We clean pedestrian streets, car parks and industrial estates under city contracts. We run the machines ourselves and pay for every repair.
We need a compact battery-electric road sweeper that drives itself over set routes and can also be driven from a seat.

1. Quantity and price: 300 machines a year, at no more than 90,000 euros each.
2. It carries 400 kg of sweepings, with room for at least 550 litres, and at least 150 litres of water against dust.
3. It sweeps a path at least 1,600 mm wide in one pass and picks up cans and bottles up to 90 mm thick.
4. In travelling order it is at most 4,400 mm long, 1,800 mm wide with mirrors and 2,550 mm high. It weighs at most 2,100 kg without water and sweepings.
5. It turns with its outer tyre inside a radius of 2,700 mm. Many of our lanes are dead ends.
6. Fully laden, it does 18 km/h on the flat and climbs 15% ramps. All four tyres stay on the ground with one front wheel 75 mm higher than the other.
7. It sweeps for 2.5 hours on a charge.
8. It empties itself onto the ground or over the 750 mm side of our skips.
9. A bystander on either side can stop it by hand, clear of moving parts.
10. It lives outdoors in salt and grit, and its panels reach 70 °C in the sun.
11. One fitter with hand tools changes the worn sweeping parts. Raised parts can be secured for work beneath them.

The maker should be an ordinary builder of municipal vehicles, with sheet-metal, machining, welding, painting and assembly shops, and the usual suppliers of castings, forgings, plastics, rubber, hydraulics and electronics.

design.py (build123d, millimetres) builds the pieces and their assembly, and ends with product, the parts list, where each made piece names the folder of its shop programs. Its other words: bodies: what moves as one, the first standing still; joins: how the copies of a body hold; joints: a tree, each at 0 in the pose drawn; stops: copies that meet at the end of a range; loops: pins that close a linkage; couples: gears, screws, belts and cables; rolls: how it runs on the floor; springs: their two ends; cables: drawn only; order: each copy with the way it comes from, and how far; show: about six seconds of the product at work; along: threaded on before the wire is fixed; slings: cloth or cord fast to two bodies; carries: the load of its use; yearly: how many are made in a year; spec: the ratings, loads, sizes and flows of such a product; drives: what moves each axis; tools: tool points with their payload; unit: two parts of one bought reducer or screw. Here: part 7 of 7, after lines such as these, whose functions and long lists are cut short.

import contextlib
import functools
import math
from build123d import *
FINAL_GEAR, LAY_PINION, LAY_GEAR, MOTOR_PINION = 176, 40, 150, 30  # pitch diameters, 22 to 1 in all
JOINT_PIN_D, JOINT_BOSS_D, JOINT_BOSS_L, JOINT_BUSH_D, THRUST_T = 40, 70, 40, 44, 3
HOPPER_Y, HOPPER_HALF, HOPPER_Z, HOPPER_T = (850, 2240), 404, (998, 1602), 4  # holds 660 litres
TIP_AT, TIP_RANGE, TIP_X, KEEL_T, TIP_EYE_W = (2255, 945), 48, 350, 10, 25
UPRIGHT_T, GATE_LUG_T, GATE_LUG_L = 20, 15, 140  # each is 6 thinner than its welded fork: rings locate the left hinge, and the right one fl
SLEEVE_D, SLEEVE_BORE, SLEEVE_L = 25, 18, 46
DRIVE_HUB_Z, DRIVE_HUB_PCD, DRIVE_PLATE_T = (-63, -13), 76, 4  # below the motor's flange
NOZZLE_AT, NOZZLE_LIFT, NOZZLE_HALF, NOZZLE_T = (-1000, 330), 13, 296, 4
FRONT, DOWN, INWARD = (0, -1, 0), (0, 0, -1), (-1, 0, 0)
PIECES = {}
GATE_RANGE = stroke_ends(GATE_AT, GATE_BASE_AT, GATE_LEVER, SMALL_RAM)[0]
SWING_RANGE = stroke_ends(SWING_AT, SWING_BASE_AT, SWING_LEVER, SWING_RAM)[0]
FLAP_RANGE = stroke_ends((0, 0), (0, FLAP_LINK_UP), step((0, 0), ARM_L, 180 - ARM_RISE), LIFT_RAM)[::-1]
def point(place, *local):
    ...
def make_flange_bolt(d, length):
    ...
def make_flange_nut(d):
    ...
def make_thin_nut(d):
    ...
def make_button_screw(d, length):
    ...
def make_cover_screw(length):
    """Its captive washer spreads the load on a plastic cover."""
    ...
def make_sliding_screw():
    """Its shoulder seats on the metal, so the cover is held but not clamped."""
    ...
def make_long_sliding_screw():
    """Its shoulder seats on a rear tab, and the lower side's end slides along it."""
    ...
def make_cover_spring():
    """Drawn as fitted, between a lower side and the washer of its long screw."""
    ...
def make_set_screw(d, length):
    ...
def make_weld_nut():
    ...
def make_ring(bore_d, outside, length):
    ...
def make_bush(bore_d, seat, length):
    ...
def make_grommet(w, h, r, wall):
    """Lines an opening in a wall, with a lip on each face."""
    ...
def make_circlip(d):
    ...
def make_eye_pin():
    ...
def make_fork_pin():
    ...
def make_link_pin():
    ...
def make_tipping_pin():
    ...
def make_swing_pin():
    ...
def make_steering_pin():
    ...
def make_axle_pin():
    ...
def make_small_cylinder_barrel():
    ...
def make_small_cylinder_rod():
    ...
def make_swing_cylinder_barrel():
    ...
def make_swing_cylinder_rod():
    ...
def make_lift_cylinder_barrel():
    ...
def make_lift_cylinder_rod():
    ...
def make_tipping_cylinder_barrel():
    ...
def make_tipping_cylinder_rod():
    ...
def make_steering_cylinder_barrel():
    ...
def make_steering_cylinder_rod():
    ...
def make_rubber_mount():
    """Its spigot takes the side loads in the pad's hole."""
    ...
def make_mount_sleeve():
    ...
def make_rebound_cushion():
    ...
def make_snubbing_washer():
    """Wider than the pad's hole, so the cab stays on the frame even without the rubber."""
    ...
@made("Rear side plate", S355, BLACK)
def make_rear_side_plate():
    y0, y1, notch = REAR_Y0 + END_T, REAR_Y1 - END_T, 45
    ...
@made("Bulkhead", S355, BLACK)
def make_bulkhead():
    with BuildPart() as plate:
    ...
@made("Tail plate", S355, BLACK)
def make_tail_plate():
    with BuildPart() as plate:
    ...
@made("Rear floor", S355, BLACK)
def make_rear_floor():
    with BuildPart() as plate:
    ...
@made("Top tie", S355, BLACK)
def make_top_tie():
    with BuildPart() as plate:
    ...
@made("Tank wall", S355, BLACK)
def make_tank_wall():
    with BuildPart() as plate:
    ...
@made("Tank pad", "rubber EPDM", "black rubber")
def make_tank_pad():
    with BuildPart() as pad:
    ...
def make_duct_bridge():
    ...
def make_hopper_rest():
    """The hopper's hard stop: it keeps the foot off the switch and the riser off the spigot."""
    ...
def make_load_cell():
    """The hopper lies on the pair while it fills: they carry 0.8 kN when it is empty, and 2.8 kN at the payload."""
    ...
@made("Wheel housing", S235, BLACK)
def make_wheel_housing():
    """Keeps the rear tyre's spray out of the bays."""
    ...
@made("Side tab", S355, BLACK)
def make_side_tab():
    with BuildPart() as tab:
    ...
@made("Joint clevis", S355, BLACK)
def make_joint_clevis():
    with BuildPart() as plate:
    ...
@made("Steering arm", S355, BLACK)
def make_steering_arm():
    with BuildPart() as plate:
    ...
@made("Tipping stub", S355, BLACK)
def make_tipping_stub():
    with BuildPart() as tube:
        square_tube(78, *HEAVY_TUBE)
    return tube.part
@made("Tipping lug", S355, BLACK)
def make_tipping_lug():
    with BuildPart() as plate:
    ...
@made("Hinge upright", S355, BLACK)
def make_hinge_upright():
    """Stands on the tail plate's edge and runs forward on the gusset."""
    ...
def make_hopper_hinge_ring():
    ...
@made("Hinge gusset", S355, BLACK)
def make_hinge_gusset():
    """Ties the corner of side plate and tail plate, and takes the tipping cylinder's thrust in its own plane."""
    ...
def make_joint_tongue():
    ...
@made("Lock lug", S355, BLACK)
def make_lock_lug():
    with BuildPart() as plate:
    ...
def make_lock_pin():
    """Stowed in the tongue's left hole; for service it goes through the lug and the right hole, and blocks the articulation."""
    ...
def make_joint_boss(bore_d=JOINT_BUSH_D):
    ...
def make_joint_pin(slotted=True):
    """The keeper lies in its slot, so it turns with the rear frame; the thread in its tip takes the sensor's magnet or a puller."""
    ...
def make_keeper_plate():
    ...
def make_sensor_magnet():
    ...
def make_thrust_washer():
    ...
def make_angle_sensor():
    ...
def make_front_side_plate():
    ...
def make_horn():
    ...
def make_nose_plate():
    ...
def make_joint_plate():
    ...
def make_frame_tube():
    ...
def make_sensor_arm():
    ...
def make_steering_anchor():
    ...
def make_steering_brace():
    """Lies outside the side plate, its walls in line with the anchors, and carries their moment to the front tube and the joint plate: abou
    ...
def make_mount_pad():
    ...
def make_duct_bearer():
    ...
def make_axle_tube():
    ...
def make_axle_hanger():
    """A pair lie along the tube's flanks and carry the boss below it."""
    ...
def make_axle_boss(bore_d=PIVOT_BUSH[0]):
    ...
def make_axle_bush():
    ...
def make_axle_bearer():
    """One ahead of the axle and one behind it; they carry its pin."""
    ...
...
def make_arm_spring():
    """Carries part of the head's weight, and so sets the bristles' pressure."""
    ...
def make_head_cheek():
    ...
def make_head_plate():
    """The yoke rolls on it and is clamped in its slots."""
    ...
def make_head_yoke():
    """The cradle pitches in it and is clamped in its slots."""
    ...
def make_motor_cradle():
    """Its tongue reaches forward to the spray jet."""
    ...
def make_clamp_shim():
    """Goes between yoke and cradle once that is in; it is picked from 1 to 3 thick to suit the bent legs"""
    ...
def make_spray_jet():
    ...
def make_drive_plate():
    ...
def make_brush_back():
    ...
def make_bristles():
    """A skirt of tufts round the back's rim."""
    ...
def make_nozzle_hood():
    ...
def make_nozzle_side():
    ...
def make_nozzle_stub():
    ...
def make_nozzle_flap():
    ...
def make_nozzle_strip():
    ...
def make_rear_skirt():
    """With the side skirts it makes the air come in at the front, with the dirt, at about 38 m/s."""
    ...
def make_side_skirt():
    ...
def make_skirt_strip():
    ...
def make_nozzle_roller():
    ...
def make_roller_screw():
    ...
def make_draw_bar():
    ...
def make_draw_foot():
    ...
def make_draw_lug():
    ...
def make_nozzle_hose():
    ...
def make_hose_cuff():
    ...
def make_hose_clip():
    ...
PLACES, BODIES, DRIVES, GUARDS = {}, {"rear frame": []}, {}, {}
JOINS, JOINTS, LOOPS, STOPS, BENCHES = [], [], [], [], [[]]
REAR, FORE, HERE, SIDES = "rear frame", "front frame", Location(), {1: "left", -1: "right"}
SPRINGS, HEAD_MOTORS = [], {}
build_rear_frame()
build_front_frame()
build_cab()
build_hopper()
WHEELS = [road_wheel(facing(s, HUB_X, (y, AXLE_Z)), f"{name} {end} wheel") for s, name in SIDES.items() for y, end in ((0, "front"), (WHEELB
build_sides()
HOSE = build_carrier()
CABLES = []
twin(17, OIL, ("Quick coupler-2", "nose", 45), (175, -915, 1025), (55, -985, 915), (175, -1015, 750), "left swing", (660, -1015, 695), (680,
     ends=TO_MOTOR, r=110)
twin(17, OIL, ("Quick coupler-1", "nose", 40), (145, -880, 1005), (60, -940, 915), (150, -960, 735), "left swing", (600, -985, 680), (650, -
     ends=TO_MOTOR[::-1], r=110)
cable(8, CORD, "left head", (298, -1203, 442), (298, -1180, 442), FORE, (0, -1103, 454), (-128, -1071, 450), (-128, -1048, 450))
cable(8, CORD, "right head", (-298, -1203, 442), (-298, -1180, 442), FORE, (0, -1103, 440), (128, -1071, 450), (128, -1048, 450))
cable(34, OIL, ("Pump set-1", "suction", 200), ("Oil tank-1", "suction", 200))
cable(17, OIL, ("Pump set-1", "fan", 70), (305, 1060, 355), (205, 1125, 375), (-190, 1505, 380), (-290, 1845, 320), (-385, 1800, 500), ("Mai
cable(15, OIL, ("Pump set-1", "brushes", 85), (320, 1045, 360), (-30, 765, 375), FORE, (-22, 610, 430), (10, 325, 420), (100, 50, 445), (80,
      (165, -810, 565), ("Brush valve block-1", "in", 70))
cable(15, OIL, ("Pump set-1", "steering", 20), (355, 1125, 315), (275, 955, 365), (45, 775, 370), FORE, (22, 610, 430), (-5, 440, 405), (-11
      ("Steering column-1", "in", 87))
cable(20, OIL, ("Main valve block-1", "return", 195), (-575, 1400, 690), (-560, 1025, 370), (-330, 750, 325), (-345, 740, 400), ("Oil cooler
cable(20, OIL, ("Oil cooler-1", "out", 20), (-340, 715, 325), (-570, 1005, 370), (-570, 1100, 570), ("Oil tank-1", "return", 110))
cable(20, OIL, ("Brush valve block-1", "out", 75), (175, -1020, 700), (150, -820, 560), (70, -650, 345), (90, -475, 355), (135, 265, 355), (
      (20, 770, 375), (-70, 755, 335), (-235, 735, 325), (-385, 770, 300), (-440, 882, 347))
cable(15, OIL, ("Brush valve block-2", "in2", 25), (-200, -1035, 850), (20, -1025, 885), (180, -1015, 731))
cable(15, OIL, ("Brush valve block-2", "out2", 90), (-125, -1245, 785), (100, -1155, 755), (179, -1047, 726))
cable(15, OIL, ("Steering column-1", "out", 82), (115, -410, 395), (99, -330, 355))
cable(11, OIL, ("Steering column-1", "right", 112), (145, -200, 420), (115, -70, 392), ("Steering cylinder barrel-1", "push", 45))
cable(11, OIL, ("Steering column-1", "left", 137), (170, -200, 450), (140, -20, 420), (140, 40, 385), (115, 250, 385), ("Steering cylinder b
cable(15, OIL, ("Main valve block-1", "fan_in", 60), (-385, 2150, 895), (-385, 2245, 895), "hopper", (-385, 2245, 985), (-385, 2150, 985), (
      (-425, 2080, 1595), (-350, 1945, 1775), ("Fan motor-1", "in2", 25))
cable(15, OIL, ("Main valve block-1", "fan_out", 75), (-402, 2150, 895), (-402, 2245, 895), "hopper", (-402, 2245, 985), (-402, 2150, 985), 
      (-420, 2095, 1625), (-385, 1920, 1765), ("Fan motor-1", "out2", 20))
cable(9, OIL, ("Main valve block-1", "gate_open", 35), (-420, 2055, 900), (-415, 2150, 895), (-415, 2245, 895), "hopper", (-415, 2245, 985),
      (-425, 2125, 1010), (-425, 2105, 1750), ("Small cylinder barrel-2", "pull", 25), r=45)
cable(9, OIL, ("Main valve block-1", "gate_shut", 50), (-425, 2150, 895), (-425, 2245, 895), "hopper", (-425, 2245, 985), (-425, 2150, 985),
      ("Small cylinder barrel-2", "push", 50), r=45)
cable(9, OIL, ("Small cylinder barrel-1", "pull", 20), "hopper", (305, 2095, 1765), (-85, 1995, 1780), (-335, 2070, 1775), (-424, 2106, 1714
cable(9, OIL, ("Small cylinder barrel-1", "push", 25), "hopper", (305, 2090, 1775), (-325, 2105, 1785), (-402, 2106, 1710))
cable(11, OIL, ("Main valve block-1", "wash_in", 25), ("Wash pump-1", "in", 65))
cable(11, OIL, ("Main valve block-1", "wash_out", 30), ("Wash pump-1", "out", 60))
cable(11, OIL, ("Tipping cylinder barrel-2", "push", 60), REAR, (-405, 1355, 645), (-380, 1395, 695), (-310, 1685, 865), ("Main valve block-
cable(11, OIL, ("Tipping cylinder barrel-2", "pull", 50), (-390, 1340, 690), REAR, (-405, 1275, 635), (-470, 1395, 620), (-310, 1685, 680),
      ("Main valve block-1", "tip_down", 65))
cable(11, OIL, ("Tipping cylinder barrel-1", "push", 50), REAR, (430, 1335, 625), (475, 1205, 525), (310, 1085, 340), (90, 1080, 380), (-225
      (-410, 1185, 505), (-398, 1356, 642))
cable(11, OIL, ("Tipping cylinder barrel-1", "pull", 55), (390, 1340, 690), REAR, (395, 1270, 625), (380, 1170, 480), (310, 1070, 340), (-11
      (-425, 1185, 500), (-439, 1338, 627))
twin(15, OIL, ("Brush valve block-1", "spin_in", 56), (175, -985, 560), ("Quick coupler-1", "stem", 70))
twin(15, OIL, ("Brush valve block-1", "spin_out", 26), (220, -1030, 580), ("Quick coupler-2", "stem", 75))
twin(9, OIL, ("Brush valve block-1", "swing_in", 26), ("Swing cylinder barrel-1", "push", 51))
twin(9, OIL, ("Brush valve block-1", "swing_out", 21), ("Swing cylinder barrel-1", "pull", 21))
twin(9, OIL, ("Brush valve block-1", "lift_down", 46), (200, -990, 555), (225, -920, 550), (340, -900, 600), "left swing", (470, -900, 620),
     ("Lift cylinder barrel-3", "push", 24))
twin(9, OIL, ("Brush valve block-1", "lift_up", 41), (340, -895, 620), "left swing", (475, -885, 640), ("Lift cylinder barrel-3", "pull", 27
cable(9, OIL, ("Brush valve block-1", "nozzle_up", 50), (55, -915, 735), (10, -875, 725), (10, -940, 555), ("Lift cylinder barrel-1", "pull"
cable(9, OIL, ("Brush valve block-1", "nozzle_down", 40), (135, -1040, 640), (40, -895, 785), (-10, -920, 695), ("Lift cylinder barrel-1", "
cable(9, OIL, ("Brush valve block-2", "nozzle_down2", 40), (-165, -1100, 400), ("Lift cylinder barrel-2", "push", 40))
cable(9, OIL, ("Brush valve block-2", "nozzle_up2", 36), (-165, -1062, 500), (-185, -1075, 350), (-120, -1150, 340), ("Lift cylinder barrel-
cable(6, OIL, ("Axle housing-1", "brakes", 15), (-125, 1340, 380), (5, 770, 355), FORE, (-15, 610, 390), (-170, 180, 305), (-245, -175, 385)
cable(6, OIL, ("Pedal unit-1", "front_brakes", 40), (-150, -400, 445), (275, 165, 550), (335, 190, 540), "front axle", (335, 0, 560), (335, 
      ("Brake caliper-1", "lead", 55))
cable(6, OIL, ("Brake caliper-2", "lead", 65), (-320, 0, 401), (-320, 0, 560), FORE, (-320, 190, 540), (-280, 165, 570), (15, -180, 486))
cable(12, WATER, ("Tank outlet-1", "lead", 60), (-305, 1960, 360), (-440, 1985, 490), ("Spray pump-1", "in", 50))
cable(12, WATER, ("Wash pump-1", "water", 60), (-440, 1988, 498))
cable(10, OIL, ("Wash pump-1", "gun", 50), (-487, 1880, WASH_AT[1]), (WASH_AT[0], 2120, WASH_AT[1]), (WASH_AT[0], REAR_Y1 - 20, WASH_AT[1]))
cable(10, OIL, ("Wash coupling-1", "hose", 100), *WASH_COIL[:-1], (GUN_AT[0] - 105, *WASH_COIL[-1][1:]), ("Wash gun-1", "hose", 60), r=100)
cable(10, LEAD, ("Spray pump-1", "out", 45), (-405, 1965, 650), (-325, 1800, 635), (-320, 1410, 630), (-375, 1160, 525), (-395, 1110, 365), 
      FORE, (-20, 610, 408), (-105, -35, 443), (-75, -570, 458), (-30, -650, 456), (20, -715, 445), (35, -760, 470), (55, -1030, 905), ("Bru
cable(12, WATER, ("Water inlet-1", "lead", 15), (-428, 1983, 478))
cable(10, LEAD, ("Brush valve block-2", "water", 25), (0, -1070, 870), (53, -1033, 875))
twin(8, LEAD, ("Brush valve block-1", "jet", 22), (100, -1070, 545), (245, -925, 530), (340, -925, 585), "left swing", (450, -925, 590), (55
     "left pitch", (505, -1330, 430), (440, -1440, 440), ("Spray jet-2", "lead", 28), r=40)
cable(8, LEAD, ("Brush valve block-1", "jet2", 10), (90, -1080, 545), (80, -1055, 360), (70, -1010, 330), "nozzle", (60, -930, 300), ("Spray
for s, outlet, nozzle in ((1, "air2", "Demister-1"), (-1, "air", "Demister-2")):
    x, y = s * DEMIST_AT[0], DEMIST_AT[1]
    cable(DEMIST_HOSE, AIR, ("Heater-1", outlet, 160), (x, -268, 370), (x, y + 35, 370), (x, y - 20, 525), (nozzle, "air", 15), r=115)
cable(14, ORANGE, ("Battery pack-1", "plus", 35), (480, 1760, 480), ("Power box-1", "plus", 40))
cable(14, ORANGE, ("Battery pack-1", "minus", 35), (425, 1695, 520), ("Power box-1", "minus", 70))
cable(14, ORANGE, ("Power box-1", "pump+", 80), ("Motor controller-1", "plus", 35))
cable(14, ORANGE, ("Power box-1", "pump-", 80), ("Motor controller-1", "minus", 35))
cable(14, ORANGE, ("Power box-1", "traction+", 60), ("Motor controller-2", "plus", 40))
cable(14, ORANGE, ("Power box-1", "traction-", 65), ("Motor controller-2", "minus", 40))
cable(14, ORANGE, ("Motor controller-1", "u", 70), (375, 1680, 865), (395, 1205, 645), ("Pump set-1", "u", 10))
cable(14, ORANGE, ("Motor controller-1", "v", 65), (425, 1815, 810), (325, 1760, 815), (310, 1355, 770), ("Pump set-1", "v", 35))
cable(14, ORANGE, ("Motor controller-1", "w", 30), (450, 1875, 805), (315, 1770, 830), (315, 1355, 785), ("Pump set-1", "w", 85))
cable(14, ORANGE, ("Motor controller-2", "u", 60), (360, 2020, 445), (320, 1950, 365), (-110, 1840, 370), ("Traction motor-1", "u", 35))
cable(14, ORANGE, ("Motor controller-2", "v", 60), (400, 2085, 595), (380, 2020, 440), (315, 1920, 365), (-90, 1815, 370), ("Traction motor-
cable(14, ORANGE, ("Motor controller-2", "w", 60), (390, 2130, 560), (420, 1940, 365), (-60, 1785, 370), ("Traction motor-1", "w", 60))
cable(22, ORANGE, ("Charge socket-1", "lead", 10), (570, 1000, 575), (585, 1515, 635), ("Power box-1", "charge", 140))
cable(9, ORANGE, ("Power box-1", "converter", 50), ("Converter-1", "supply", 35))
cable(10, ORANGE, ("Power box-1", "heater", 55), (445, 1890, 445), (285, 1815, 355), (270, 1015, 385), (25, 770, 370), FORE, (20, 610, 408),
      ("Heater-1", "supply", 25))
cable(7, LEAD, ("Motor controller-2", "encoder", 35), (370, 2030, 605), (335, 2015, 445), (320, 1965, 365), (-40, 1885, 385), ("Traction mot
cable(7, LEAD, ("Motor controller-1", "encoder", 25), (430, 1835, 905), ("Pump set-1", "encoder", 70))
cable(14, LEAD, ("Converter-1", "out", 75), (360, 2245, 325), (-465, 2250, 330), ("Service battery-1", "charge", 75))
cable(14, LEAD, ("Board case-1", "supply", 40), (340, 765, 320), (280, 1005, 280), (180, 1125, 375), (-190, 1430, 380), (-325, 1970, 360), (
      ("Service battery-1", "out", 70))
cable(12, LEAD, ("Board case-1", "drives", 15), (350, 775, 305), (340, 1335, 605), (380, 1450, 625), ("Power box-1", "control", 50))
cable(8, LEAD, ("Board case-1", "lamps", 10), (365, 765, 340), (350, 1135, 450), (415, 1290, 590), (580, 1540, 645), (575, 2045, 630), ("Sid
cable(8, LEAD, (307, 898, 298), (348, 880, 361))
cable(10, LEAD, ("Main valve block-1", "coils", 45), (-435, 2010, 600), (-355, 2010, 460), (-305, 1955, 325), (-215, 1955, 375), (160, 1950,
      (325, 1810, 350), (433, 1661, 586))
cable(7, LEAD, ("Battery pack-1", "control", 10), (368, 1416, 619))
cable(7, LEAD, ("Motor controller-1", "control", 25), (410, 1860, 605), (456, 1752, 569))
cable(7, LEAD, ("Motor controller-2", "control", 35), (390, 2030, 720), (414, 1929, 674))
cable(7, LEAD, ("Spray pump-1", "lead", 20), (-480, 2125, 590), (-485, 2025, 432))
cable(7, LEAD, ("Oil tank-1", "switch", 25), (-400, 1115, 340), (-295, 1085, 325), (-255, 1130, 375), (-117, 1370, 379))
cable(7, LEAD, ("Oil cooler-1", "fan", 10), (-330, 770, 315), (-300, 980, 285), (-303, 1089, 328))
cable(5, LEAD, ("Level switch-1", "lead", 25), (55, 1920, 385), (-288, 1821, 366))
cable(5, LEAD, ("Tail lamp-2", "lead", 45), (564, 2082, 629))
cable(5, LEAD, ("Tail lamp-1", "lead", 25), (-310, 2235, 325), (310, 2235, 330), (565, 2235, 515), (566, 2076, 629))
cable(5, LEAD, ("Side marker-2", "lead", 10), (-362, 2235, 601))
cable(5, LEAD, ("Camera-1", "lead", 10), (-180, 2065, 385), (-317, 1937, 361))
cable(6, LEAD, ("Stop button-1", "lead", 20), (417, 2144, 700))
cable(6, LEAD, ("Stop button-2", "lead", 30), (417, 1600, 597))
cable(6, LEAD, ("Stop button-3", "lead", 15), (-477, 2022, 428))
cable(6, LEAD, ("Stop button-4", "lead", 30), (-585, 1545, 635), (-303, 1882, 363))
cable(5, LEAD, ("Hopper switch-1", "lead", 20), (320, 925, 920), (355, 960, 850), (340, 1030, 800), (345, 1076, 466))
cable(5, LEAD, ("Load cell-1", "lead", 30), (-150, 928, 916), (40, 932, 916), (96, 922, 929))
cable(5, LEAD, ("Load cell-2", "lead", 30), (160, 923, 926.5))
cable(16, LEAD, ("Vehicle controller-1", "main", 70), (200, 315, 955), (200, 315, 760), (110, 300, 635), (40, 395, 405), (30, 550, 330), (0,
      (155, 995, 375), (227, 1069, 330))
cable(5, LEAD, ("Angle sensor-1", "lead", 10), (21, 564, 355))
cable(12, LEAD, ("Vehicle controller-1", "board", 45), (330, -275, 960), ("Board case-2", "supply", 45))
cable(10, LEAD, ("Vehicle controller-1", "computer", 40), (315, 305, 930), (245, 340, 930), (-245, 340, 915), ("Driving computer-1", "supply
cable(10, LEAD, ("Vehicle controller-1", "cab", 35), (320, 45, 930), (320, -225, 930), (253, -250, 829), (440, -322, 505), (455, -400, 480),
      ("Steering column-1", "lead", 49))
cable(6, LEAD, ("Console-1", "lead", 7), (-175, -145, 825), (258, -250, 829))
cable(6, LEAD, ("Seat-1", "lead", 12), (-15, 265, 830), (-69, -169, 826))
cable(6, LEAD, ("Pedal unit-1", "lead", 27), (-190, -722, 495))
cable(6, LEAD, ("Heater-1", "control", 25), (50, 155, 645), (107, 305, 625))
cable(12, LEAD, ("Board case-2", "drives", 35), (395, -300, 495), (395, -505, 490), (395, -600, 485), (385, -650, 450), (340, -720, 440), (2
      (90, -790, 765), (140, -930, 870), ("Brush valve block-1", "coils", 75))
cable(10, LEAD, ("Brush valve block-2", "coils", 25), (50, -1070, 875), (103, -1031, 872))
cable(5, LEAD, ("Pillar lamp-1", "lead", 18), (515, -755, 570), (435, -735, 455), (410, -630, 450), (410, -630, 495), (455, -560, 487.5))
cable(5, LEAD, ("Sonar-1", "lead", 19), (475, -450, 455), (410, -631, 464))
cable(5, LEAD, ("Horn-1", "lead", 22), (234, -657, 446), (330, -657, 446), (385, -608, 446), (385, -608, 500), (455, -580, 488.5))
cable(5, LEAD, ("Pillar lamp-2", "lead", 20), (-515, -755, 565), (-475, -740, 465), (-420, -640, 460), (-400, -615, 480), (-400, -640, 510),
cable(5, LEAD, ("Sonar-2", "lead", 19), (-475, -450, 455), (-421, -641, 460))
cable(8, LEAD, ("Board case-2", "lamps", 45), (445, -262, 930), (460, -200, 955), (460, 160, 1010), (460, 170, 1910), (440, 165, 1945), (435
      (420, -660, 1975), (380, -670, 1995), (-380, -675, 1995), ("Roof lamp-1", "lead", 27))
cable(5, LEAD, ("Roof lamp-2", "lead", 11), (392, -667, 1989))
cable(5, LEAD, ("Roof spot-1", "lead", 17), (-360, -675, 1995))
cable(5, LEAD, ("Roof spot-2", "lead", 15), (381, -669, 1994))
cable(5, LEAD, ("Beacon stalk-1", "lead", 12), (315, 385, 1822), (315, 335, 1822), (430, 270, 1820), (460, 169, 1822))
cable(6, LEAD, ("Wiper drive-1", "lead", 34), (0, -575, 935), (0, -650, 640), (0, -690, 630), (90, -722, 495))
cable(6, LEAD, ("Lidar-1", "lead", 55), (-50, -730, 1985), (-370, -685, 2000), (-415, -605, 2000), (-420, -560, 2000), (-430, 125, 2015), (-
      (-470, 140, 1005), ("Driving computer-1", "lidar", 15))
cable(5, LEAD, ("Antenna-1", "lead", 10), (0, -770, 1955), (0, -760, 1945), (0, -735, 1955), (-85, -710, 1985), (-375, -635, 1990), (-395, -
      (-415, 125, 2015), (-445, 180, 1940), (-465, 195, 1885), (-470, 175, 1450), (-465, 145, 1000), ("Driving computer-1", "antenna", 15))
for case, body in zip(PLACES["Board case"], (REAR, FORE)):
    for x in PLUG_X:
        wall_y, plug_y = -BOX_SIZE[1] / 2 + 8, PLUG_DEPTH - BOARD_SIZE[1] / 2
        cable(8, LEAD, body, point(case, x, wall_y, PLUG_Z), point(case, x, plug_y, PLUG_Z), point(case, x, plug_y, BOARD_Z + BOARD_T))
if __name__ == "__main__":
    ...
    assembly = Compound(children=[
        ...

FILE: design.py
        *[place * make_input_pinion() for place in PLACES["Input pinion"]],  # Input pinion
        *[place * make_traction_motor() for place in PLACES["Traction motor"]],  # Traction motor
        *[place * make_traction_rotor() for place in PLACES["Traction rotor"]],  # Traction rotor
        *[place * make_flange_bolt(10, 25) for place in PLACES["Flange bolt M10x25"]],  # Flange bolt M10x25
        *[place * make_axle_shim() for place in PLACES["Axle shim"]],  # Axle shim
        *[place * make_flange_bolt(12, 30) for place in PLACES["Flange bolt M12x30"]],  # Flange bolt M12x30
        *[place * make_flange_bolt(12, 25) for place in PLACES["Flange bolt M12x25"]],  # Flange bolt M12x25
        *[place * make_oil_cooler() for place in PLACES["Oil cooler"]],  # Oil cooler
        *[place * make_flange_bolt(8, 16) for place in PLACES["Flange bolt M8x16"]],  # Flange bolt M8x16
        *[place * make_board_case() for place in PLACES["Board case"]],  # Board case
        *[place * make_driver_board() for place in PLACES["Driver board"]],  # Driver board
        *[place * make_button_screw(3, 6) for place in PLACES["Board screw"]],  # Board screw
        *[place * make_board_lid() for place in PLACES["Board lid"]],  # Board lid
        *[place * make_button_screw(6, 12) for place in PLACES["Button screw M6x12"]],  # Button screw M6x12
        *[place * make_tail_lamp() for place in PLACES["Tail lamp"]],  # Tail lamp
        *[place * make_button_screw(6, 20) for place in PLACES["Button screw M6x20"]],  # Button screw M6x20
        *[place * make_camera() for place in PLACES["Camera"]],  # Camera
        *[place * make_thin_nut(16) for place in PLACES["Panel nut"]],  # Panel nut
        *[place * make_wash_coupling() for place in PLACES["Wash coupling"]],  # Wash coupling
        *[place * make_gun_clip() for place in PLACES["Gun clip"]],  # Gun clip
        *[place * make_wash_gun() for place in PLACES["Wash gun"]],  # Wash gun
        *[place * make_pump_set() for place in PLACES["Pump set"]],  # Pump set
        *[place * make_motor_controller() for place in PLACES["Motor controller"]],  # Motor controller
        *[place * make_power_box() for place in PLACES["Power box"]],  # Power box
        *[place * make_converter() for place in PLACES["Converter"]],  # Converter
        *[place * make_oil_tank() for place in PLACES["Oil tank"]],  # Oil tank
        *[place * make_main_valve_block() for place in PLACES["Main valve block"]],  # Main valve block
        *[place * make_spray_pump() for place in PLACES["Spray pump"]],  # Spray pump
        *[place * make_wash_pump() for place in PLACES["Wash pump"]],  # Wash pump
        *[place * make_service_battery() for place in PLACES["Service battery"]],  # Service battery
        *[place * make_battery_pack() for place in PLACES["Battery pack"]],  # Battery pack
        *[place * make_flange_bolt(10, 20) for place in PLACES["Flange bolt M10x20"]],  # Flange bolt M10x20
        *[place * make_water_tank() for place in PLACES["Water tank"]],  # Water tank
        *[place * make_filler_cap() for place in PLACES["Filler cap"]],  # Filler cap
        *[place * make_tank_outlet() for place in PLACES["Tank outlet"]],  # Tank outlet
        *[place * make_level_switch() for place in PLACES["Level switch"]],  # Level switch
        *[place * make_tank_strap() for place in PLACES["Tank strap"]],  # Tank strap
        *[place * make_hopper_prop() for place in PLACES["Hopper prop"]],  # Hopper prop
        *[place * make_thumb_screw() for place in PLACES["Thumb screw"]],  # Thumb screw
        *[place * make_joint_plate() for place in PLACES["Joint plate"]],  # Joint plate
        *[place * make_front_side_plate() for place in PLACES["Front side plate"]],  # Front side plate
        *[place * make_nose_plate() for place in PLACES["Nose plate"]],  # Nose plate
        *[place * make_frame_tube() for place in PLACES["Frame tube"]],  # Frame tube
        *[place * make_joint_tongue() for place in PLACES["Joint tongue"]],  # Joint tongue
        *[place * make_joint_boss() for place in PLACES["Joint boss"]],  # Joint boss

        *[place * make_sensor_arm() for place in PLACES["Sensor arm"]],  # Sensor arm
        *[place * make_steering_anchor() for place in PLACES["Steering anchor"]],  # Steering anchor
        *[place * make_steering_brace() for place in PLACES["Steering brace"]],  # Steering brace
        *[place * make_mount_pad() for place in PLACES["Mount pad"]],  # Mount pad
        *[place * make_axle_bearer() for place in PLACES["Axle bearer"]],  # Axle bearer
        *[place * make_axle_tube() for place in PLACES["Axle tube"]],  # Axle tube
        *[place * make_axle_hanger() for place in PLACES["Axle hanger"]],  # Axle hanger
        *[place * make_axle_boss() for place in PLACES["Axle boss"]],  # Axle boss
        *[place * make_caliper_plate() for place in PLACES["Caliper plate"]],  # Caliper plate
        *[place * make_spindle() for place in PLACES["Spindle"]],  # Spindle
        *[place * make_axle_bush() for place in PLACES["Axle bush"]],  # Axle bush
        *[place * make_axle_pin() for place in PLACES["Axle pin"]],  # Axle pin
        *[place * make_circlip(30) for place in PLACES["Circlip 30"]],  # Circlip 30
        *[place * make_duct_bearer() for place in PLACES["Duct bearer"]],  # Duct bearer
        *[place * make_bush(JOINT_PIN_D, JOINT_BUSH_D, JOINT_BOSS_L) for place in PLACES["Bush 40"]],  # Bush 40
        *[place * make_angle_sensor() for place in PLACES["Angle sensor"]],  # Angle sensor
        *[place * make_horn() for place in PLACES["Horn"]],  # Horn
        *[place * make_button_screw(6, 16) for place in PLACES["Button screw M6x16"]],  # Button screw M6x16
        *[place * make_grommet(*GUARDS["Edge guard 175x95"]) for place in PLACES["Edge guard 175x95"]],  # Edge guard 175x95
        *[place * make_suction_tube() for place in PLACES["Suction tube"]],  # Suction tube
        *[place * make_suction_knee() for place in PLACES["Suction knee"]],  # Suction knee
        *[place * make_suction_spigot() for place in PLACES["Suction spigot"]],  # Suction spigot
        *[place * make_u_bolt() for place in PLACES["U-bolt"]],  # U-bolt
        *[place * make_flange_nut(8) for place in PLACES["Flange nut M8"]],  # Flange nut M8
        *[place * make_steering_cylinder_barrel() for place in PLACES["Steering cylinder barrel"]],  # Steering cylinder barrel
        *[place * make_steering_cylinder_rod() for place in PLACES["Steering cylinder rod"]],  # Steering cylinder rod
        *[place * make_steering_pin() for place in PLACES["Steering pin"]],  # Steering pin
        *[place * make_circlip(25) for place in PLACES["Circlip 25"]],  # Circlip 25
        *[place * make_thrust_washer() for place in PLACES["Thrust washer"]],  # Thrust washer
        *[place * make_joint_pin() for place in PLACES["Joint pin"]],  # Joint pin
        *[place * make_sensor_magnet() for place in PLACES["Sensor magnet"]],  # Sensor magnet
        *[place * make_keeper_plate() for place in PLACES["Keeper plate"]],  # Keeper plate
        *[place * make_flange_bolt(8, 20) for place in PLACES["Flange bolt M8x20"]],  # Flange bolt M8x20
        *[place * make_lock_pin() for place in PLACES["Lock pin"]],  # Lock pin
        *[place * make_duct_bridge() for place in PLACES["Duct bridge"]],  # Duct bridge
        *[place * make_duct_seal() for place in PLACES["Duct seal"]],  # Duct seal
        *[place * make_load_cell() for place in PLACES["Load cell"]],  # Load cell
        *[place * make_hopper_rest() for place in PLACES["Hopper rest"]],  # Hopper rest
        *[place * make_flange_bolt(10, 90) for place in PLACES["Flange bolt M10x90"]],  # Flange bolt M10x90
        *[place * make_hopper_switch() for place in PLACES["Hopper switch"]],  # Hopper switch
        *[place * make_front_hub() for place in PLACES["Front hub"]],  # Front hub
        *[place * make_inner_bearing_cup() for place in PLACES["Inner bearing cup"]],  # Inner bearing cup
        *[place * make_inner_bearing_cone() for place in PLACES["Inner bearing cone"]],  # Inner bearing cone
        *[place * make_hub_seal() for place in PLACES["Hub seal"]],  # Hub seal
        *[place * make_brake_disc() for place in PLACES["Brake disc"]],  # Brake disc
        *[place * make_outer_bearing_cup() for place in PLACES["Outer bearing cup"]],  # Outer bearing cup
        *[place * make_outer_bearing_cone() for place in PLACES["Outer bearing cone"]],  # Outer bearing cone
        *[place * make_ring(21, 37, 3) for place in PLACES["Spindle washer"]],  # Spindle washer
        *[place * make_spindle_nut() for place in PLACES["Spindle nut"]],  # Spindle nut
        *[place * make_split_pin() for place in PLACES["Split pin"]],  # Split pin
        *[place * make_hub_cap() for place in PLACES["Hub cap"]],  # Hub cap
        *[place * make_brake_caliper() for place in PLACES["Brake caliper"]],  # Brake caliper
        *[place * make_rubber_mount() for place in PLACES["Rubber mount"]],  # Rubber mount
        *[place * make_mount_sleeve() for place in PLACES["Mount sleeve"]],  # Mount sleeve
        *[place * make_rebound_cushion() for place in PLACES["Rebound cushion"]],  # Rebound cushion
        *[place * make_snubbing_washer() for place in PLACES["Snubbing washer"]],  # Snubbing washer
        *[place * make_flange_nut(10) for place in PLACES["Flange nut M10"]],  # Flange nut M10
        *[place * make_cab_floor() for place in PLACES["Cab floor"]],  # Cab floor
        *[place * make_cab_bearer() for place in PLACES["Cab bearer"]],  # Cab bearer
        *[place * make_column_plate() for place in PLACES["Column plate"]],  # Column plate
        *[place * make_cab_hoop() for place in PLACES["Cab hoop"]],  # Cab hoop
        *[place * make_cab_post() for place in PLACES["Cab post"]],  # Cab post
        *[place * make_cross_rail() for place in PLACES["Cross rail"]],  # Cross rail
        *[place * make_screen_bar() for place in PLACES["Screen bar"]],  # Screen bar
        *[place * make_front_apron() for place in PLACES["Front apron"]],  # Front apron
        *[place * make_cab_back() for place in PLACES["Cab back"]],  # Cab back
        *[place * make_wheelhouse_side() for place in PLACES["Wheelhouse side"]],  # Wheelhouse side
        *[place * make_sensor_stay() for place in PLACES["Sensor stay"]],  # Sensor stay
        *[place * make_mud_guard() for place in PLACES["Mud guard"]],  # Mud guard
        *[place * make_guard_top() for place in PLACES["Guard top"]],  # Guard top
        *[place * make_mirror_bracket() for place in PLACES["Mirror bracket"]],  # Mirror bracket
        *[place * make_lamp_bracket() for place in PLACES["Lamp bracket"]],  # Lamp bracket
        *[place * make_sonar_tab() for place in PLACES["Sonar tab"]],  # Sonar tab
        *[place * make_beacon_bracket() for place in PLACES["Beacon bracket"]],  # Beacon bracket
        *[place * make_beacon_gusset() for place in PLACES["Beacon gusset"]],  # Beacon gusset
        *[place * make_door_stop() for place in PLACES["Door stop"]],  # Door stop
        *[place * make_stay_anchor() for place in PLACES["Stay anchor"]],  # Stay anchor
        *[place * make_door_surround() for place in PLACES["Door surround"]],  # Door surround
        *[place * make_door_bow() for place in PLACES["Door bow"]],  # Door bow
        *[place * make_door_post() for place in PLACES["Door post"]],  # Door post
        *[place * make_stay_lug() for place in PLACES["Stay lug"]],  # Stay lug
        *[place * make_door_pull() for place in PLACES["Door pull"]],  # Door pull
        *[place * make_door_hinge_pin() for place in PLACES["Door hinge pin"]],  # Door hinge pin
        *[place * make_door_hinge_eye() for place in PLACES["Door hinge eye"]],  # Door hinge eye
        *[place * make_right_hinge_pin() for place in PLACES["Right hinge pin"]],  # Right hinge pin
        *[place * make_right_hinge_eye() for place in PLACES["Right hinge eye"]],  # Right hinge eye
        *[place * make_grommet(*GUARDS["Grommet 50x3"]) for place in PLACES["Grommet 50x3"]],  # Grommet 50x3
        *[place * make_grommet(*GUARDS["Grommet 24x2"]) for place in PLACES["Grommet 24x2"]],  # Grommet 24x2
        *[place * make_heater() for place in PLACES["Heater"]],  # Heater
        *[place * make_driving_computer() for place in PLACES["Driving computer"]],  # Driving computer
        *[place * make_vehicle_controller() for place in PLACES["Vehicle controller"]],  # Vehicle controller
        *[place * make_console() for place in PLACES["Console"]],  # Console
        *[place * make_seat() for place in PLACES["Seat"]],  # Seat
        *[place * make_pedal_unit() for place in PLACES["Pedal unit"]],  # Pedal unit
        *[place * make_steering_column() for place in PLACES["Steering column"]],  # Steering column
        *[place * make_steering_wheel() for place in PLACES["Steering wheel"]],  # Steering wheel
        *[place * make_door_buffer() for place in PLACES["Door buffer"]],  # Door buffer
        *[place * make_door_seal() for place in PLACES["Door seal"]],  # Door seal
        *[place * make_door_pane() for place in PLACES["Door pane"]],  # Door pane
        *[place * make_door_handle() for place in PLACES["Door handle"]],  # Door handle
        *[place * make_door_lock() for place in PLACES["Door lock"]],  # Door lock
        *[place * make_door_bolt() for place in PLACES["Door bolt"]],  # Door bolt
        *[place * make_button_screw(6, 25) for place in PLACES["Button screw M6x25"]],  # Button screw M6x25
        *[place * make_gas_spring_tube() for place in PLACES["Gas spring tube"]],  # Gas spring tube
        *[place * make_gas_spring_rod() for place in PLACES["Gas spring rod"]],  # Gas spring rod
        *[place * make_stay_screw() for place in PLACES["Stay screw"]],  # Stay screw
        *[place * make_arch_bead() for place in PLACES["Arch bead"]],  # Arch bead
        *[place * make_left_wheel_arch() for place in PLACES["Left wheel arch"]],  # Left wheel arch
        *[place * make_guard_bead() for place in PLACES["Guard bead"]],  # Guard bead
        *[place * make_pillar_lamp() for place in PLACES["Pillar lamp"]],  # Pillar lamp
        *[place * make_sonar() for place in PLACES["Sonar"]],  # Sonar
        *[place * make_mirror_clamp() for place in PLACES["Mirror clamp"]],  # Mirror clamp
        *[place * make_mirror_arm() for place in PLACES["Mirror arm"]],  # Mirror arm
        *[place * make_left_mirror() for place in PLACES["Left mirror"]],  # Left mirror
        *[place * make_set_screw(8, 12) for place in PLACES["Set screw"]],  # Set screw
        *[place * make_right_wheel_arch() for place in PLACES["Right wheel arch"]],  # Right wheel arch
        *[place * make_right_mirror() for place in PLACES["Right mirror"]],  # Right mirror
        *[place * make_back_pane() for place in PLACES["Back pane"]],  # Back pane
        *[place * make_quarter_pane() for place in PLACES["Quarter pane"]],  # Quarter pane
        *[place * make_visor_filler() for place in PLACES["Visor filler"]],  # Visor filler
        *[place * make_demister() for place in PLACES["Demister"]],  # Demister
        *[place * make_windscreen_bead() for place in PLACES["Windscreen bead"]],  # Windscreen bead
        *[place * make_windscreen() for place in PLACES["Windscreen"]],  # Windscreen
        *[place * make_wiper_drive() for place in PLACES["Wiper drive"]],  # Wiper drive
        *[place * make_wiper_arm() for place in PLACES["Wiper arm"]],  # Wiper arm
        *[place * make_wiper_blade() for place in PLACES["Wiper blade"]],  # Wiper blade
        *[place * make_left_roof_bead() for place in PLACES["Left roof bead"]],  # Left roof bead
        *[place * make_right_roof_bead() for place in PLACES["Right roof bead"]],  # Right roof bead
        *[place * make_roof() for place in PLACES["Roof"]],  # Roof
        *[place * make_roof_lamp() for place in PLACES["Roof lamp"]],  # Roof lamp
        *[place * make_roof_spot() for place in PLACES["Roof spot"]],  # Roof spot
        *[place * make_lamp_ring() for place in PLACES["Lamp ring"]],  # Lamp ring
        *[place * make_sensor_bracket() for place in PLACES["Sensor bracket"]],  # Sensor bracket
        *[place * make_flange_nut(6) for place in PLACES["Flange nut M6"]],  # Flange nut M6
        *[place * make_grommet(*GUARDS["Grommet 24x7"]) for place in PLACES["Grommet 24x7"]],  # Grommet 24x7
        *[place * make_antenna() for place in PLACES["Antenna"]],  # Antenna
        *[place * make_lidar() for place in PLACES["Lidar"]],  # Lidar
        *[place * make_beacon_stalk() for place in PLACES["Beacon stalk"]],  # Beacon stalk
        *[place * make_beacon_dome() for place in PLACES["Beacon dome"]],  # Beacon dome
        *[place * make_tipping_cylinder_barrel() for place in PLACES["Tipping cylinder barrel"]],  # Tipping cylinder barrel
        *[place * make_tipping_cylinder_rod() for place in PLACES["Tipping cylinder rod"]],  # Tipping cylinder rod
        *[place * make_tipping_pin() for place in PLACES["Tipping pin"]],  # Tipping pin
        *[place * make_circlip(20) for place in PLACES["Circlip 20"]],  # Circlip 20
        *[place * make_hopper_tub() for place in PLACES["Hopper tub"]],  # Hopper tub
        *[place * make_hopper_front() for place in PLACES["Hopper front"]],  # Hopper front
        *[place * make_hopper_mouth() for place in PLACES["Hopper mouth"]],  # Hopper mouth
        *[place * make_hopper_deck() for place in PLACES["Hopper deck"]],  # Hopper deck
        *[place * make_hopper_keel() for place in PLACES["Hopper keel"]],  # Hopper keel
        *[place * make_chute() for place in PLACES["Chute"]],  # Chute
        *[place * make_hopper_foot() for place in PLACES["Hopper foot"]],  # Hopper foot
        *[place * make_inlet_plate() for place in PLACES["Inlet plate"]],  # Inlet plate
        *[place * make_inlet_wall() for place in PLACES["Inlet wall"]],  # Inlet wall
        *[place * make_riser() for place in PLACES["Riser"]],  # Riser
        *[place * make_riser_flange() for place in PLACES["Riser flange"]],  # Riser flange
        *[place * make_riser_neck() for place in PLACES["Riser neck"]],  # Riser neck
        *[place * make_cover_rib() for place in PLACES["Cover rib"]],  # Cover rib
        *[place * make_front_stud() for place in PLACES["Front stud"]],  # Front stud
        *[place * make_grille_stud() for place in PLACES["Grille stud"]],  # Grille stud
        *[place * make_gate_lug() for place in PLACES["Gate lug"]],  # Gate lug
        *[place * make_gate_anchor() for place in PLACES["Gate anchor"]],  # Gate anchor
        *[place * make_fan_scroll() for place in PLACES["Fan scroll"]],  # Fan scroll
        *[place * make_outlet_wall() for place in PLACES["Outlet wall"]],  # Outlet wall
        *[place * make_scroll_top() for place in PLACES["Scroll top"]],  # Scroll top
        *[place * make_fan_guard() for place in PLACES["Fan guard"]],  # Fan guard
        *[place * make_silencer_pad() for place in PLACES["Silencer pad"]],  # Silencer pad
        *[place * make_bush(16, SLEEVE_BORE, 20) for place in PLACES["Bush 16"]],  # Bush 16
        *[place * make_bush(16, SLEEVE_BORE, GATE_LUG_T) for place in PLACES["Gate bush"]],  # Gate bush
        *[place * make_hopper_hinge_ring() for place in PLACES["Hopper hinge ring"]],  # Hopper hinge ring
        *[place * make_gate_hinge_ring() for place in PLACES["Gate hinge ring"]],  # Gate hinge ring
        *[place * make_deflector_tube() for place in PLACES["Deflector tube"]],  # Deflector tube
        *[place * make_deflector() for place in PLACES["Deflector"]],  # Deflector
        *[place * make_riser_cap() for place in PLACES["Riser cap"]],  # Riser cap
        *[place * make_screen() for place in PLACES["Screen"]],  # Screen
        *[place * make_screen_rib() for place in PLACES["Screen rib"]],  # Screen rib
        *[place * make_weld_nut() for place in PLACES["Weld nut"]],  # Weld nut
        *[place * make_flange_bolt(6, 12) for place in PLACES["Flange bolt M6x12"]],  # Flange bolt M6x12
        *[place * make_fan_plate() for place in PLACES["Fan plate"]],  # Fan plate
        *[place * make_fan_motor() for place in PLACES["Fan motor"]],  # Fan motor
        *[place * make_fan_motor_shaft() for place in PLACES["Fan motor shaft"]],  # Fan motor shaft
        *[place * make_shaft_key() for place in PLACES["Shaft key"]],  # Shaft key
        *[place * make_drive_hub() for place in PLACES["Drive hub"]],  # Drive hub
        *[place * make_end_washer() for place in PLACES["End washer"]],  # End washer
        *[place * make_flange_bolt(8, 25) for place in PLACES["Flange bolt M8x25"]],  # Flange bolt M8x25
        *[place * make_impeller_back() for place in PLACES["Impeller back"]],  # Impeller back
        *[place * make_impeller_blade() for place in PLACES["Impeller blade"]],  # Impeller blade
        *[place * make_impeller_shroud() for place in PLACES["Impeller shroud"]],  # Impeller shroud
        *[place * make_gate() for place in PLACES["Gate"]],  # Gate
        *[place * make_gate_rib() for place in PLACES["Gate rib"]],  # Gate rib
        *[place * make_gate_beam() for place in PLACES["Gate beam"]],  # Gate beam
        *[place * make_gate_seal() for place in PLACES["Gate seal"]],  # Gate seal
        *[place * make_small_cylinder_barrel() for place in PLACES["Small cylinder barrel"]],  # Small cylinder barrel
        *[place * make_small_cylinder_rod() for place in PLACES["Small cylinder rod"]],  # Small cylinder rod
        *[place * make_eye_pin() for place in PLACES["Eye pin"]],  # Eye pin
        *[place * make_circlip(16) for place in PLACES["Circlip 16"]],  # Circlip 16
        *[place * make_front_cover() for place in PLACES["Front cover"]],  # Front cover
        *[place * make_sliding_screw() for place in PLACES["Sliding screw"]],  # Sliding screw
        *[place * make_cover_screw(16) for place in PLACES["Cover screw M6x16"]],  # Cover screw M6x16
        *[place * make_air_grille() for place in PLACES["Air grille"]],  # Air grille
        *[place * make_hopper_lid() for place in PLACES["Hopper lid"]],  # Hopper lid
        *[place * make_left_hopper_cover() for place in PLACES["Left hopper cover"]],  # Left hopper cover
        *[place * make_right_hopper_cover() for place in PLACES["Right hopper cover"]],  # Right hopper cover
        *[place * make_rim() for place in PLACES["Rim"]],  # Rim
        *[place * make_tyre() for place in PLACES["Tyre"]],  # Tyre
        *[place * make_left_side() for place in PLACES["Left side"]],  # Left side
        *[place * make_side_marker() for place in PLACES["Side marker"]],  # Side marker
        *[place * make_charge_socket() for place in PLACES["Charge socket"]],  # Charge socket
        *[place * make_cover_screw(12) for place in PLACES["Cover screw M6x12"]],  # Cover screw M6x12
        *[place * make_stop_button() for place in PLACES["Stop button"]],  # Stop button
        *[place * make_stop_button_nut() for place in PLACES["Stop button nut"]],  # Stop button nut
        *[place * make_cover_spring() for place in PLACES["Cover spring"]],  # Cover spring
        *[place * make_long_sliding_screw() for place in PLACES["Long sliding screw"]],  # Long sliding screw
        *[place * make_right_side() for place in PLACES["Right side"]],  # Right side
        *[place * make_water_inlet() for place in PLACES["Water inlet"]],  # Water inlet
        *[place * make_carrier_back() for place in PLACES["Carrier back"]],  # Carrier back
        *[place * make_mast_side() for place in PLACES["Mast side"]],  # Mast side
        *[place * make_carrier_wing() for place in PLACES["Carrier wing"]],  # Carrier wing
        *[place * make_swing_anchor() for place in PLACES["Swing anchor"]],  # Swing anchor
        *[place * make_mast_front() for place in PLACES["Mast front"]],  # Mast front
        *[place * make_nose_blade() for place in PLACES["Nose blade"]],  # Nose blade
        *[place * make_cowl_rest() for place in PLACES["Cowl rest"]],  # Cowl rest
        *[place * make_coupler_stand() for place in PLACES["Coupler stand"]],  # Coupler stand
        *[place * make_quick_coupler() for place in PLACES["Quick coupler"]],  # Quick coupler
        *[place * make_brush_valve_block() for place in PLACES["Brush valve block"]],  # Brush valve block
        *[place * make_centre_flap() for place in PLACES["Centre flap"]],  # Centre flap
        *[place * make_flap_strip() for place in PLACES["Flap strip"]],  # Flap strip
        *[place * make_flap_bar() for place in PLACES["Flap bar"]],  # Flap bar
        *[place * make_flap_washer() for place in PLACES["Flap washer"]],  # Flap washer
        *[place * make_flap_link() for place in PLACES["Flap link"]],  # Flap link
        *[place * make_flap_bush() for place in PLACES["Flap bush"]],  # Flap bush
        *[place * make_flap_screw() for place in PLACES["Flap screw"]],  # Flap screw
        *[place * make_long_flap_screw() for place in PLACES["Long flap screw"]],  # Long flap screw
        *[place * make_flange_bolt(6, 20) for place in PLACES["Flange bolt M6x20"]],  # Flange bolt M6x20
        *[place * make_draw_foot() for place in PLACES["Draw foot"]],  # Draw foot
        *[place * make_draw_bar() for place in PLACES["Draw bar"]],  # Draw bar
        *[place * make_draw_lug() for place in PLACES["Draw lug"]],  # Draw lug
        *[place * make_pivot_sleeve() for place in PLACES["Pivot sleeve"]],  # Pivot sleeve
        *[place * make_nozzle_hood() for place in PLACES["Nozzle hood"]],  # Nozzle hood
        *[place * make_nozzle_side() for place in PLACES["Nozzle side"]],  # Nozzle side
        *[place * make_nozzle_stub() for place in PLACES["Nozzle stub"]],  # Nozzle stub
        *[place * make_flange_bolt(8, 12) for place in PLACES["Flange bolt M8x12"]],  # Flange bolt M8x12
        *[place * make_spray_jet() for place in PLACES["Spray jet"]],  # Spray jet
        *[place * make_nozzle_flap() for place in PLACES["Nozzle flap"]],  # Nozzle flap
        *[place * make_nozzle_strip() for place in PLACES["Nozzle strip"]],  # Nozzle strip
        *[place * make_rear_skirt() for place in PLACES["Rear skirt"]],  # Rear skirt
        *[place * make_side_skirt() for place in PLACES["Side skirt"]],  # Side skirt
        *[place * make_skirt_strip() for place in PLACES["Skirt strip"]],  # Skirt strip
        *[place * make_nozzle_roller() for place in PLACES["Nozzle roller"]],  # Nozzle roller
        *[place * make_roller_screw() for place in PLACES["Roller screw"]],  # Roller screw
        *[place * make_thin_nut(12) for place in PLACES["Roller nut"]],  # Roller nut
        *[place * make_fork_pin() for place in PLACES["Fork pin"]],  # Fork pin
        *[place * make_lift_cylinder_barrel() for place in PLACES["Lift cylinder barrel"]],  # Lift cylinder barrel
        *[place * make_lift_cylinder_rod() for place in PLACES["Lift cylinder rod"]],  # Lift cylinder rod
        *[place * make_pin_spacer() for place in PLACES["Pin spacer"]],  # Pin spacer
        *[place * make_nozzle_hose() for place in PLACES["Nozzle hose"]],  # Nozzle hose
        *[place * make_hose_cuff() for place in PLACES["Hose cuff"]],  # Hose cuff
        *[place * make_hose_clip() for place in PLACES["Hose clip"]],  # Hose clip
        *[place * make_swing_cylinder_barrel() for place in PLACES["Swing cylinder barrel"]],  # Swing cylinder barrel
        *[place * make_swing_cylinder_rod() for place in PLACES["Swing cylinder rod"]],  # Swing cylinder rod
        *[place * make_knuckle_tube() for place in PLACES["Knuckle tube"]],  # Knuckle tube
        *[place * make_knuckle_web() for place in PLACES["Knuckle web"]],  # Knuckle web
        *[place * make_knuckle_cheek() for place in PLACES["Knuckle cheek"]],  # Knuckle cheek
        *[place * make_swing_bush() for place in PLACES["Swing bush"]],  # Swing bush
        *[place * make_swing_pin() for place in PLACES["Swing pin"]],  # Swing pin
        *[place * make_brush_arm() for place in PLACES["Brush arm"]],  # Brush arm
        *[place * make_head_plate() for place in PLACES["Head plate"]],  # Head plate
        *[place * make_head_cheek() for place in PLACES["Head cheek"]],  # Head cheek
        *[place * make_link_bar() for place in PLACES["Link bar"]],  # Link bar
        *[place * make_thin_nut(16) for place in PLACES["Link nut"]],  # Link nut
        *[place * make_rod_end() for place in PLACES["Rod end"]],  # Rod end
        *[place * make_rod_end_ball() for place in PLACES["Rod end ball"]],  # Rod end ball
        *[place * make_link_pin() for place in PLACES["Link pin"]],  # Link pin
        *[place * make_arm_spring() for place in PLACES["Arm spring"]],  # Arm spring
        *[place * make_spring_post() for place in PLACES["Spring post"]],  # Spring post
        *[place * make_post_washer() for place in PLACES["Post washer"]],  # Post washer
        *[place * make_head_yoke() for place in PLACES["Head yoke"]],  # Head yoke
        *[place * make_motor_cradle() for place in PLACES["Motor cradle"]],  # Motor cradle
        *[place * make_brush_motor() for place in PLACES["Brush motor"]],  # Brush motor
        *[place * make_brush_motor_shaft() for place in PLACES["Brush motor shaft"]],  # Brush motor shaft
        *[place * make_drive_plate() for place in PLACES["Drive plate"]],  # Drive plate
        *[place * make_brush_back() for place in PLACES["Brush back"]],  # Brush back
        *[place * make_bristles() for place in PLACES["Bristles"]],  # Bristles
        *[place * make_flange_bolt(8, 50) for place in PLACES["Flange bolt M8x50"]],  # Flange bolt M8x50
        *[place * make_clamp_shim() for place in PLACES["Clamp shim"]],  # Clamp shim
        *[place * make_cowl() for place in PLACES["Cowl"]],  # Cowl
    ])

product = {
    "name": "Autonomous road sweeper",
    "yearly": 300,

    "pieces": PIECES,
    "bodies": BODIES,
    "joins": JOINS,
    "joints": JOINTS,
    "loops": LOOPS,
    "stops": STOPS,
    "couples": [{"follows": "layshaft", "drive": "differential", "ratio": -FINAL_GEAR / LAY_PINION, "between": ["Layshaft-1", "Differential-1"], "unit": True},
                {"follows": "traction rotor", "drive": "layshaft", "ratio": -LAY_GEAR / MOTOR_PINION, "between": ["Input pinion-1", "Layshaft-1"], "unit": True},
                *[{"follows": f"{name} rear wheel", "drive": "differential", "ratio": 1, "between": [f"Half shaft-{k + 1}", "Differential-1"], "unit": True} for k, name in enumerate(SIDES.values())]],
    "drives": list(DRIVES.values()),
    "tools": [*[{"on": f"Drive plate-{k + 1}", "at": point(motor, 0, 0, DRIVE_HUB_Z[0]), "payload_kg": 10} for k, motor in enumerate(HEAD_MOTORS.values())],
              {"on": "Hopper tub-1", "at": [0, sum(HOPPER_Y) / 2, 1200], "payload_kg": 400}],
    "rolls": {"along": list(FRONT), "wheels": WHEELS, "driven_by": "left rear wheel"},
    "springs": SPRINGS,
    # Rails: 80 V, 300 A from the battery through the power box's contactor and fuses; 13.8 V, 75 A from the converter and the service battery.
    # Oil at 150 bar from three pump sections: 16 l/min for the fan (15), hopper and washer; 13 for the brushes (2 x 6); 13 for the steering alone (12.3 at full speed).
    # Sweeping takes 7.2 kW at the shaft (fan 140 bar, brushes 110, steering idle), and 9 kW for the seconds of a steering move.
    # Traction motor, its encoder and parking brake: upper rear controller, 250 A. Pump motor and its encoder: upper front controller, 250 A. Heater, charge socket: power box.
    # Rear driver board: main contactor, tipping, gate, fan and washer valves, tail lamps and markers, and the service battery's relays for spray pump and cooler fan, by the rear looms.
    # Cab driver board: brush, swing, lift, nozzle and water valves by the front loom; roof lamps and beacon by the roof loom. Each output feeds its grounded load from a protected driver.
    # The right block's nozzle valve works the centre flap; its coils lie in parallel with the left block's, 1.2 A on a 3.6 A bridge.
    # So on the machine nozzle and flap move together, while the brushes are out; the show below moves the nozzle with the brushes.
    # Vehicle controller: both boards, motor controllers, battery, hopper, oil and water switches, load cells, angle sensor and camera by the main loom and its splices;
    # console, column, pedals, seat, wiper, horn, pillar lamps and sonars by the cab loom. It weighs the lowered hopper on the load cells, and stops fan and brushes at the payload.
    # Driving computer: lidar and antenna by their own leads.
    # The four outside stop buttons and the console's lie in two loops. On each board each loop holds its own relay, and either drops the contactor and all valves.
    # Looms and hoses are tied to the frames about every 300 mm and hang free over each joint; the ties are not drawn
    "cables": CABLES,
    "slings": [[HOSE, FORE, "nozzle"]],
    "order": BENCHES[0],
    "show": [{"move": {"left swing": SWING_RANGE, "right swing": SWING_RANGE, "left lift": -21, "right lift": -21, "nozzle": -NOZZLE_LIFT}, "seconds": 0.8},
             {"move": {"flap lift": FLAP_RANGE[0]}, "seconds": 0.4},
             {"move": {"differential": 240, "left brush": 900, "right brush": 900, "fan": 2160, "steering": 25}, "seconds": 1.8},
             {"move": {"flap lift": 0, "steering": 0}, "seconds": 0.4},
             {"move": {"left swing": 0, "right swing": 0, "left lift": 0, "right lift": 0, "nozzle": 0}, "seconds": 0.6},
             {"move": {"hopper": TIP_RANGE, "gate": GATE_RANGE}, "seconds": 1.5}],
    "carries": [{"on": ["Seat-1"], "newtons": 1000}, {"on": ["Hopper tub-1"], "newtons": 4000}],
    "spec": {"grams": 1900000, "volts": 80},
}
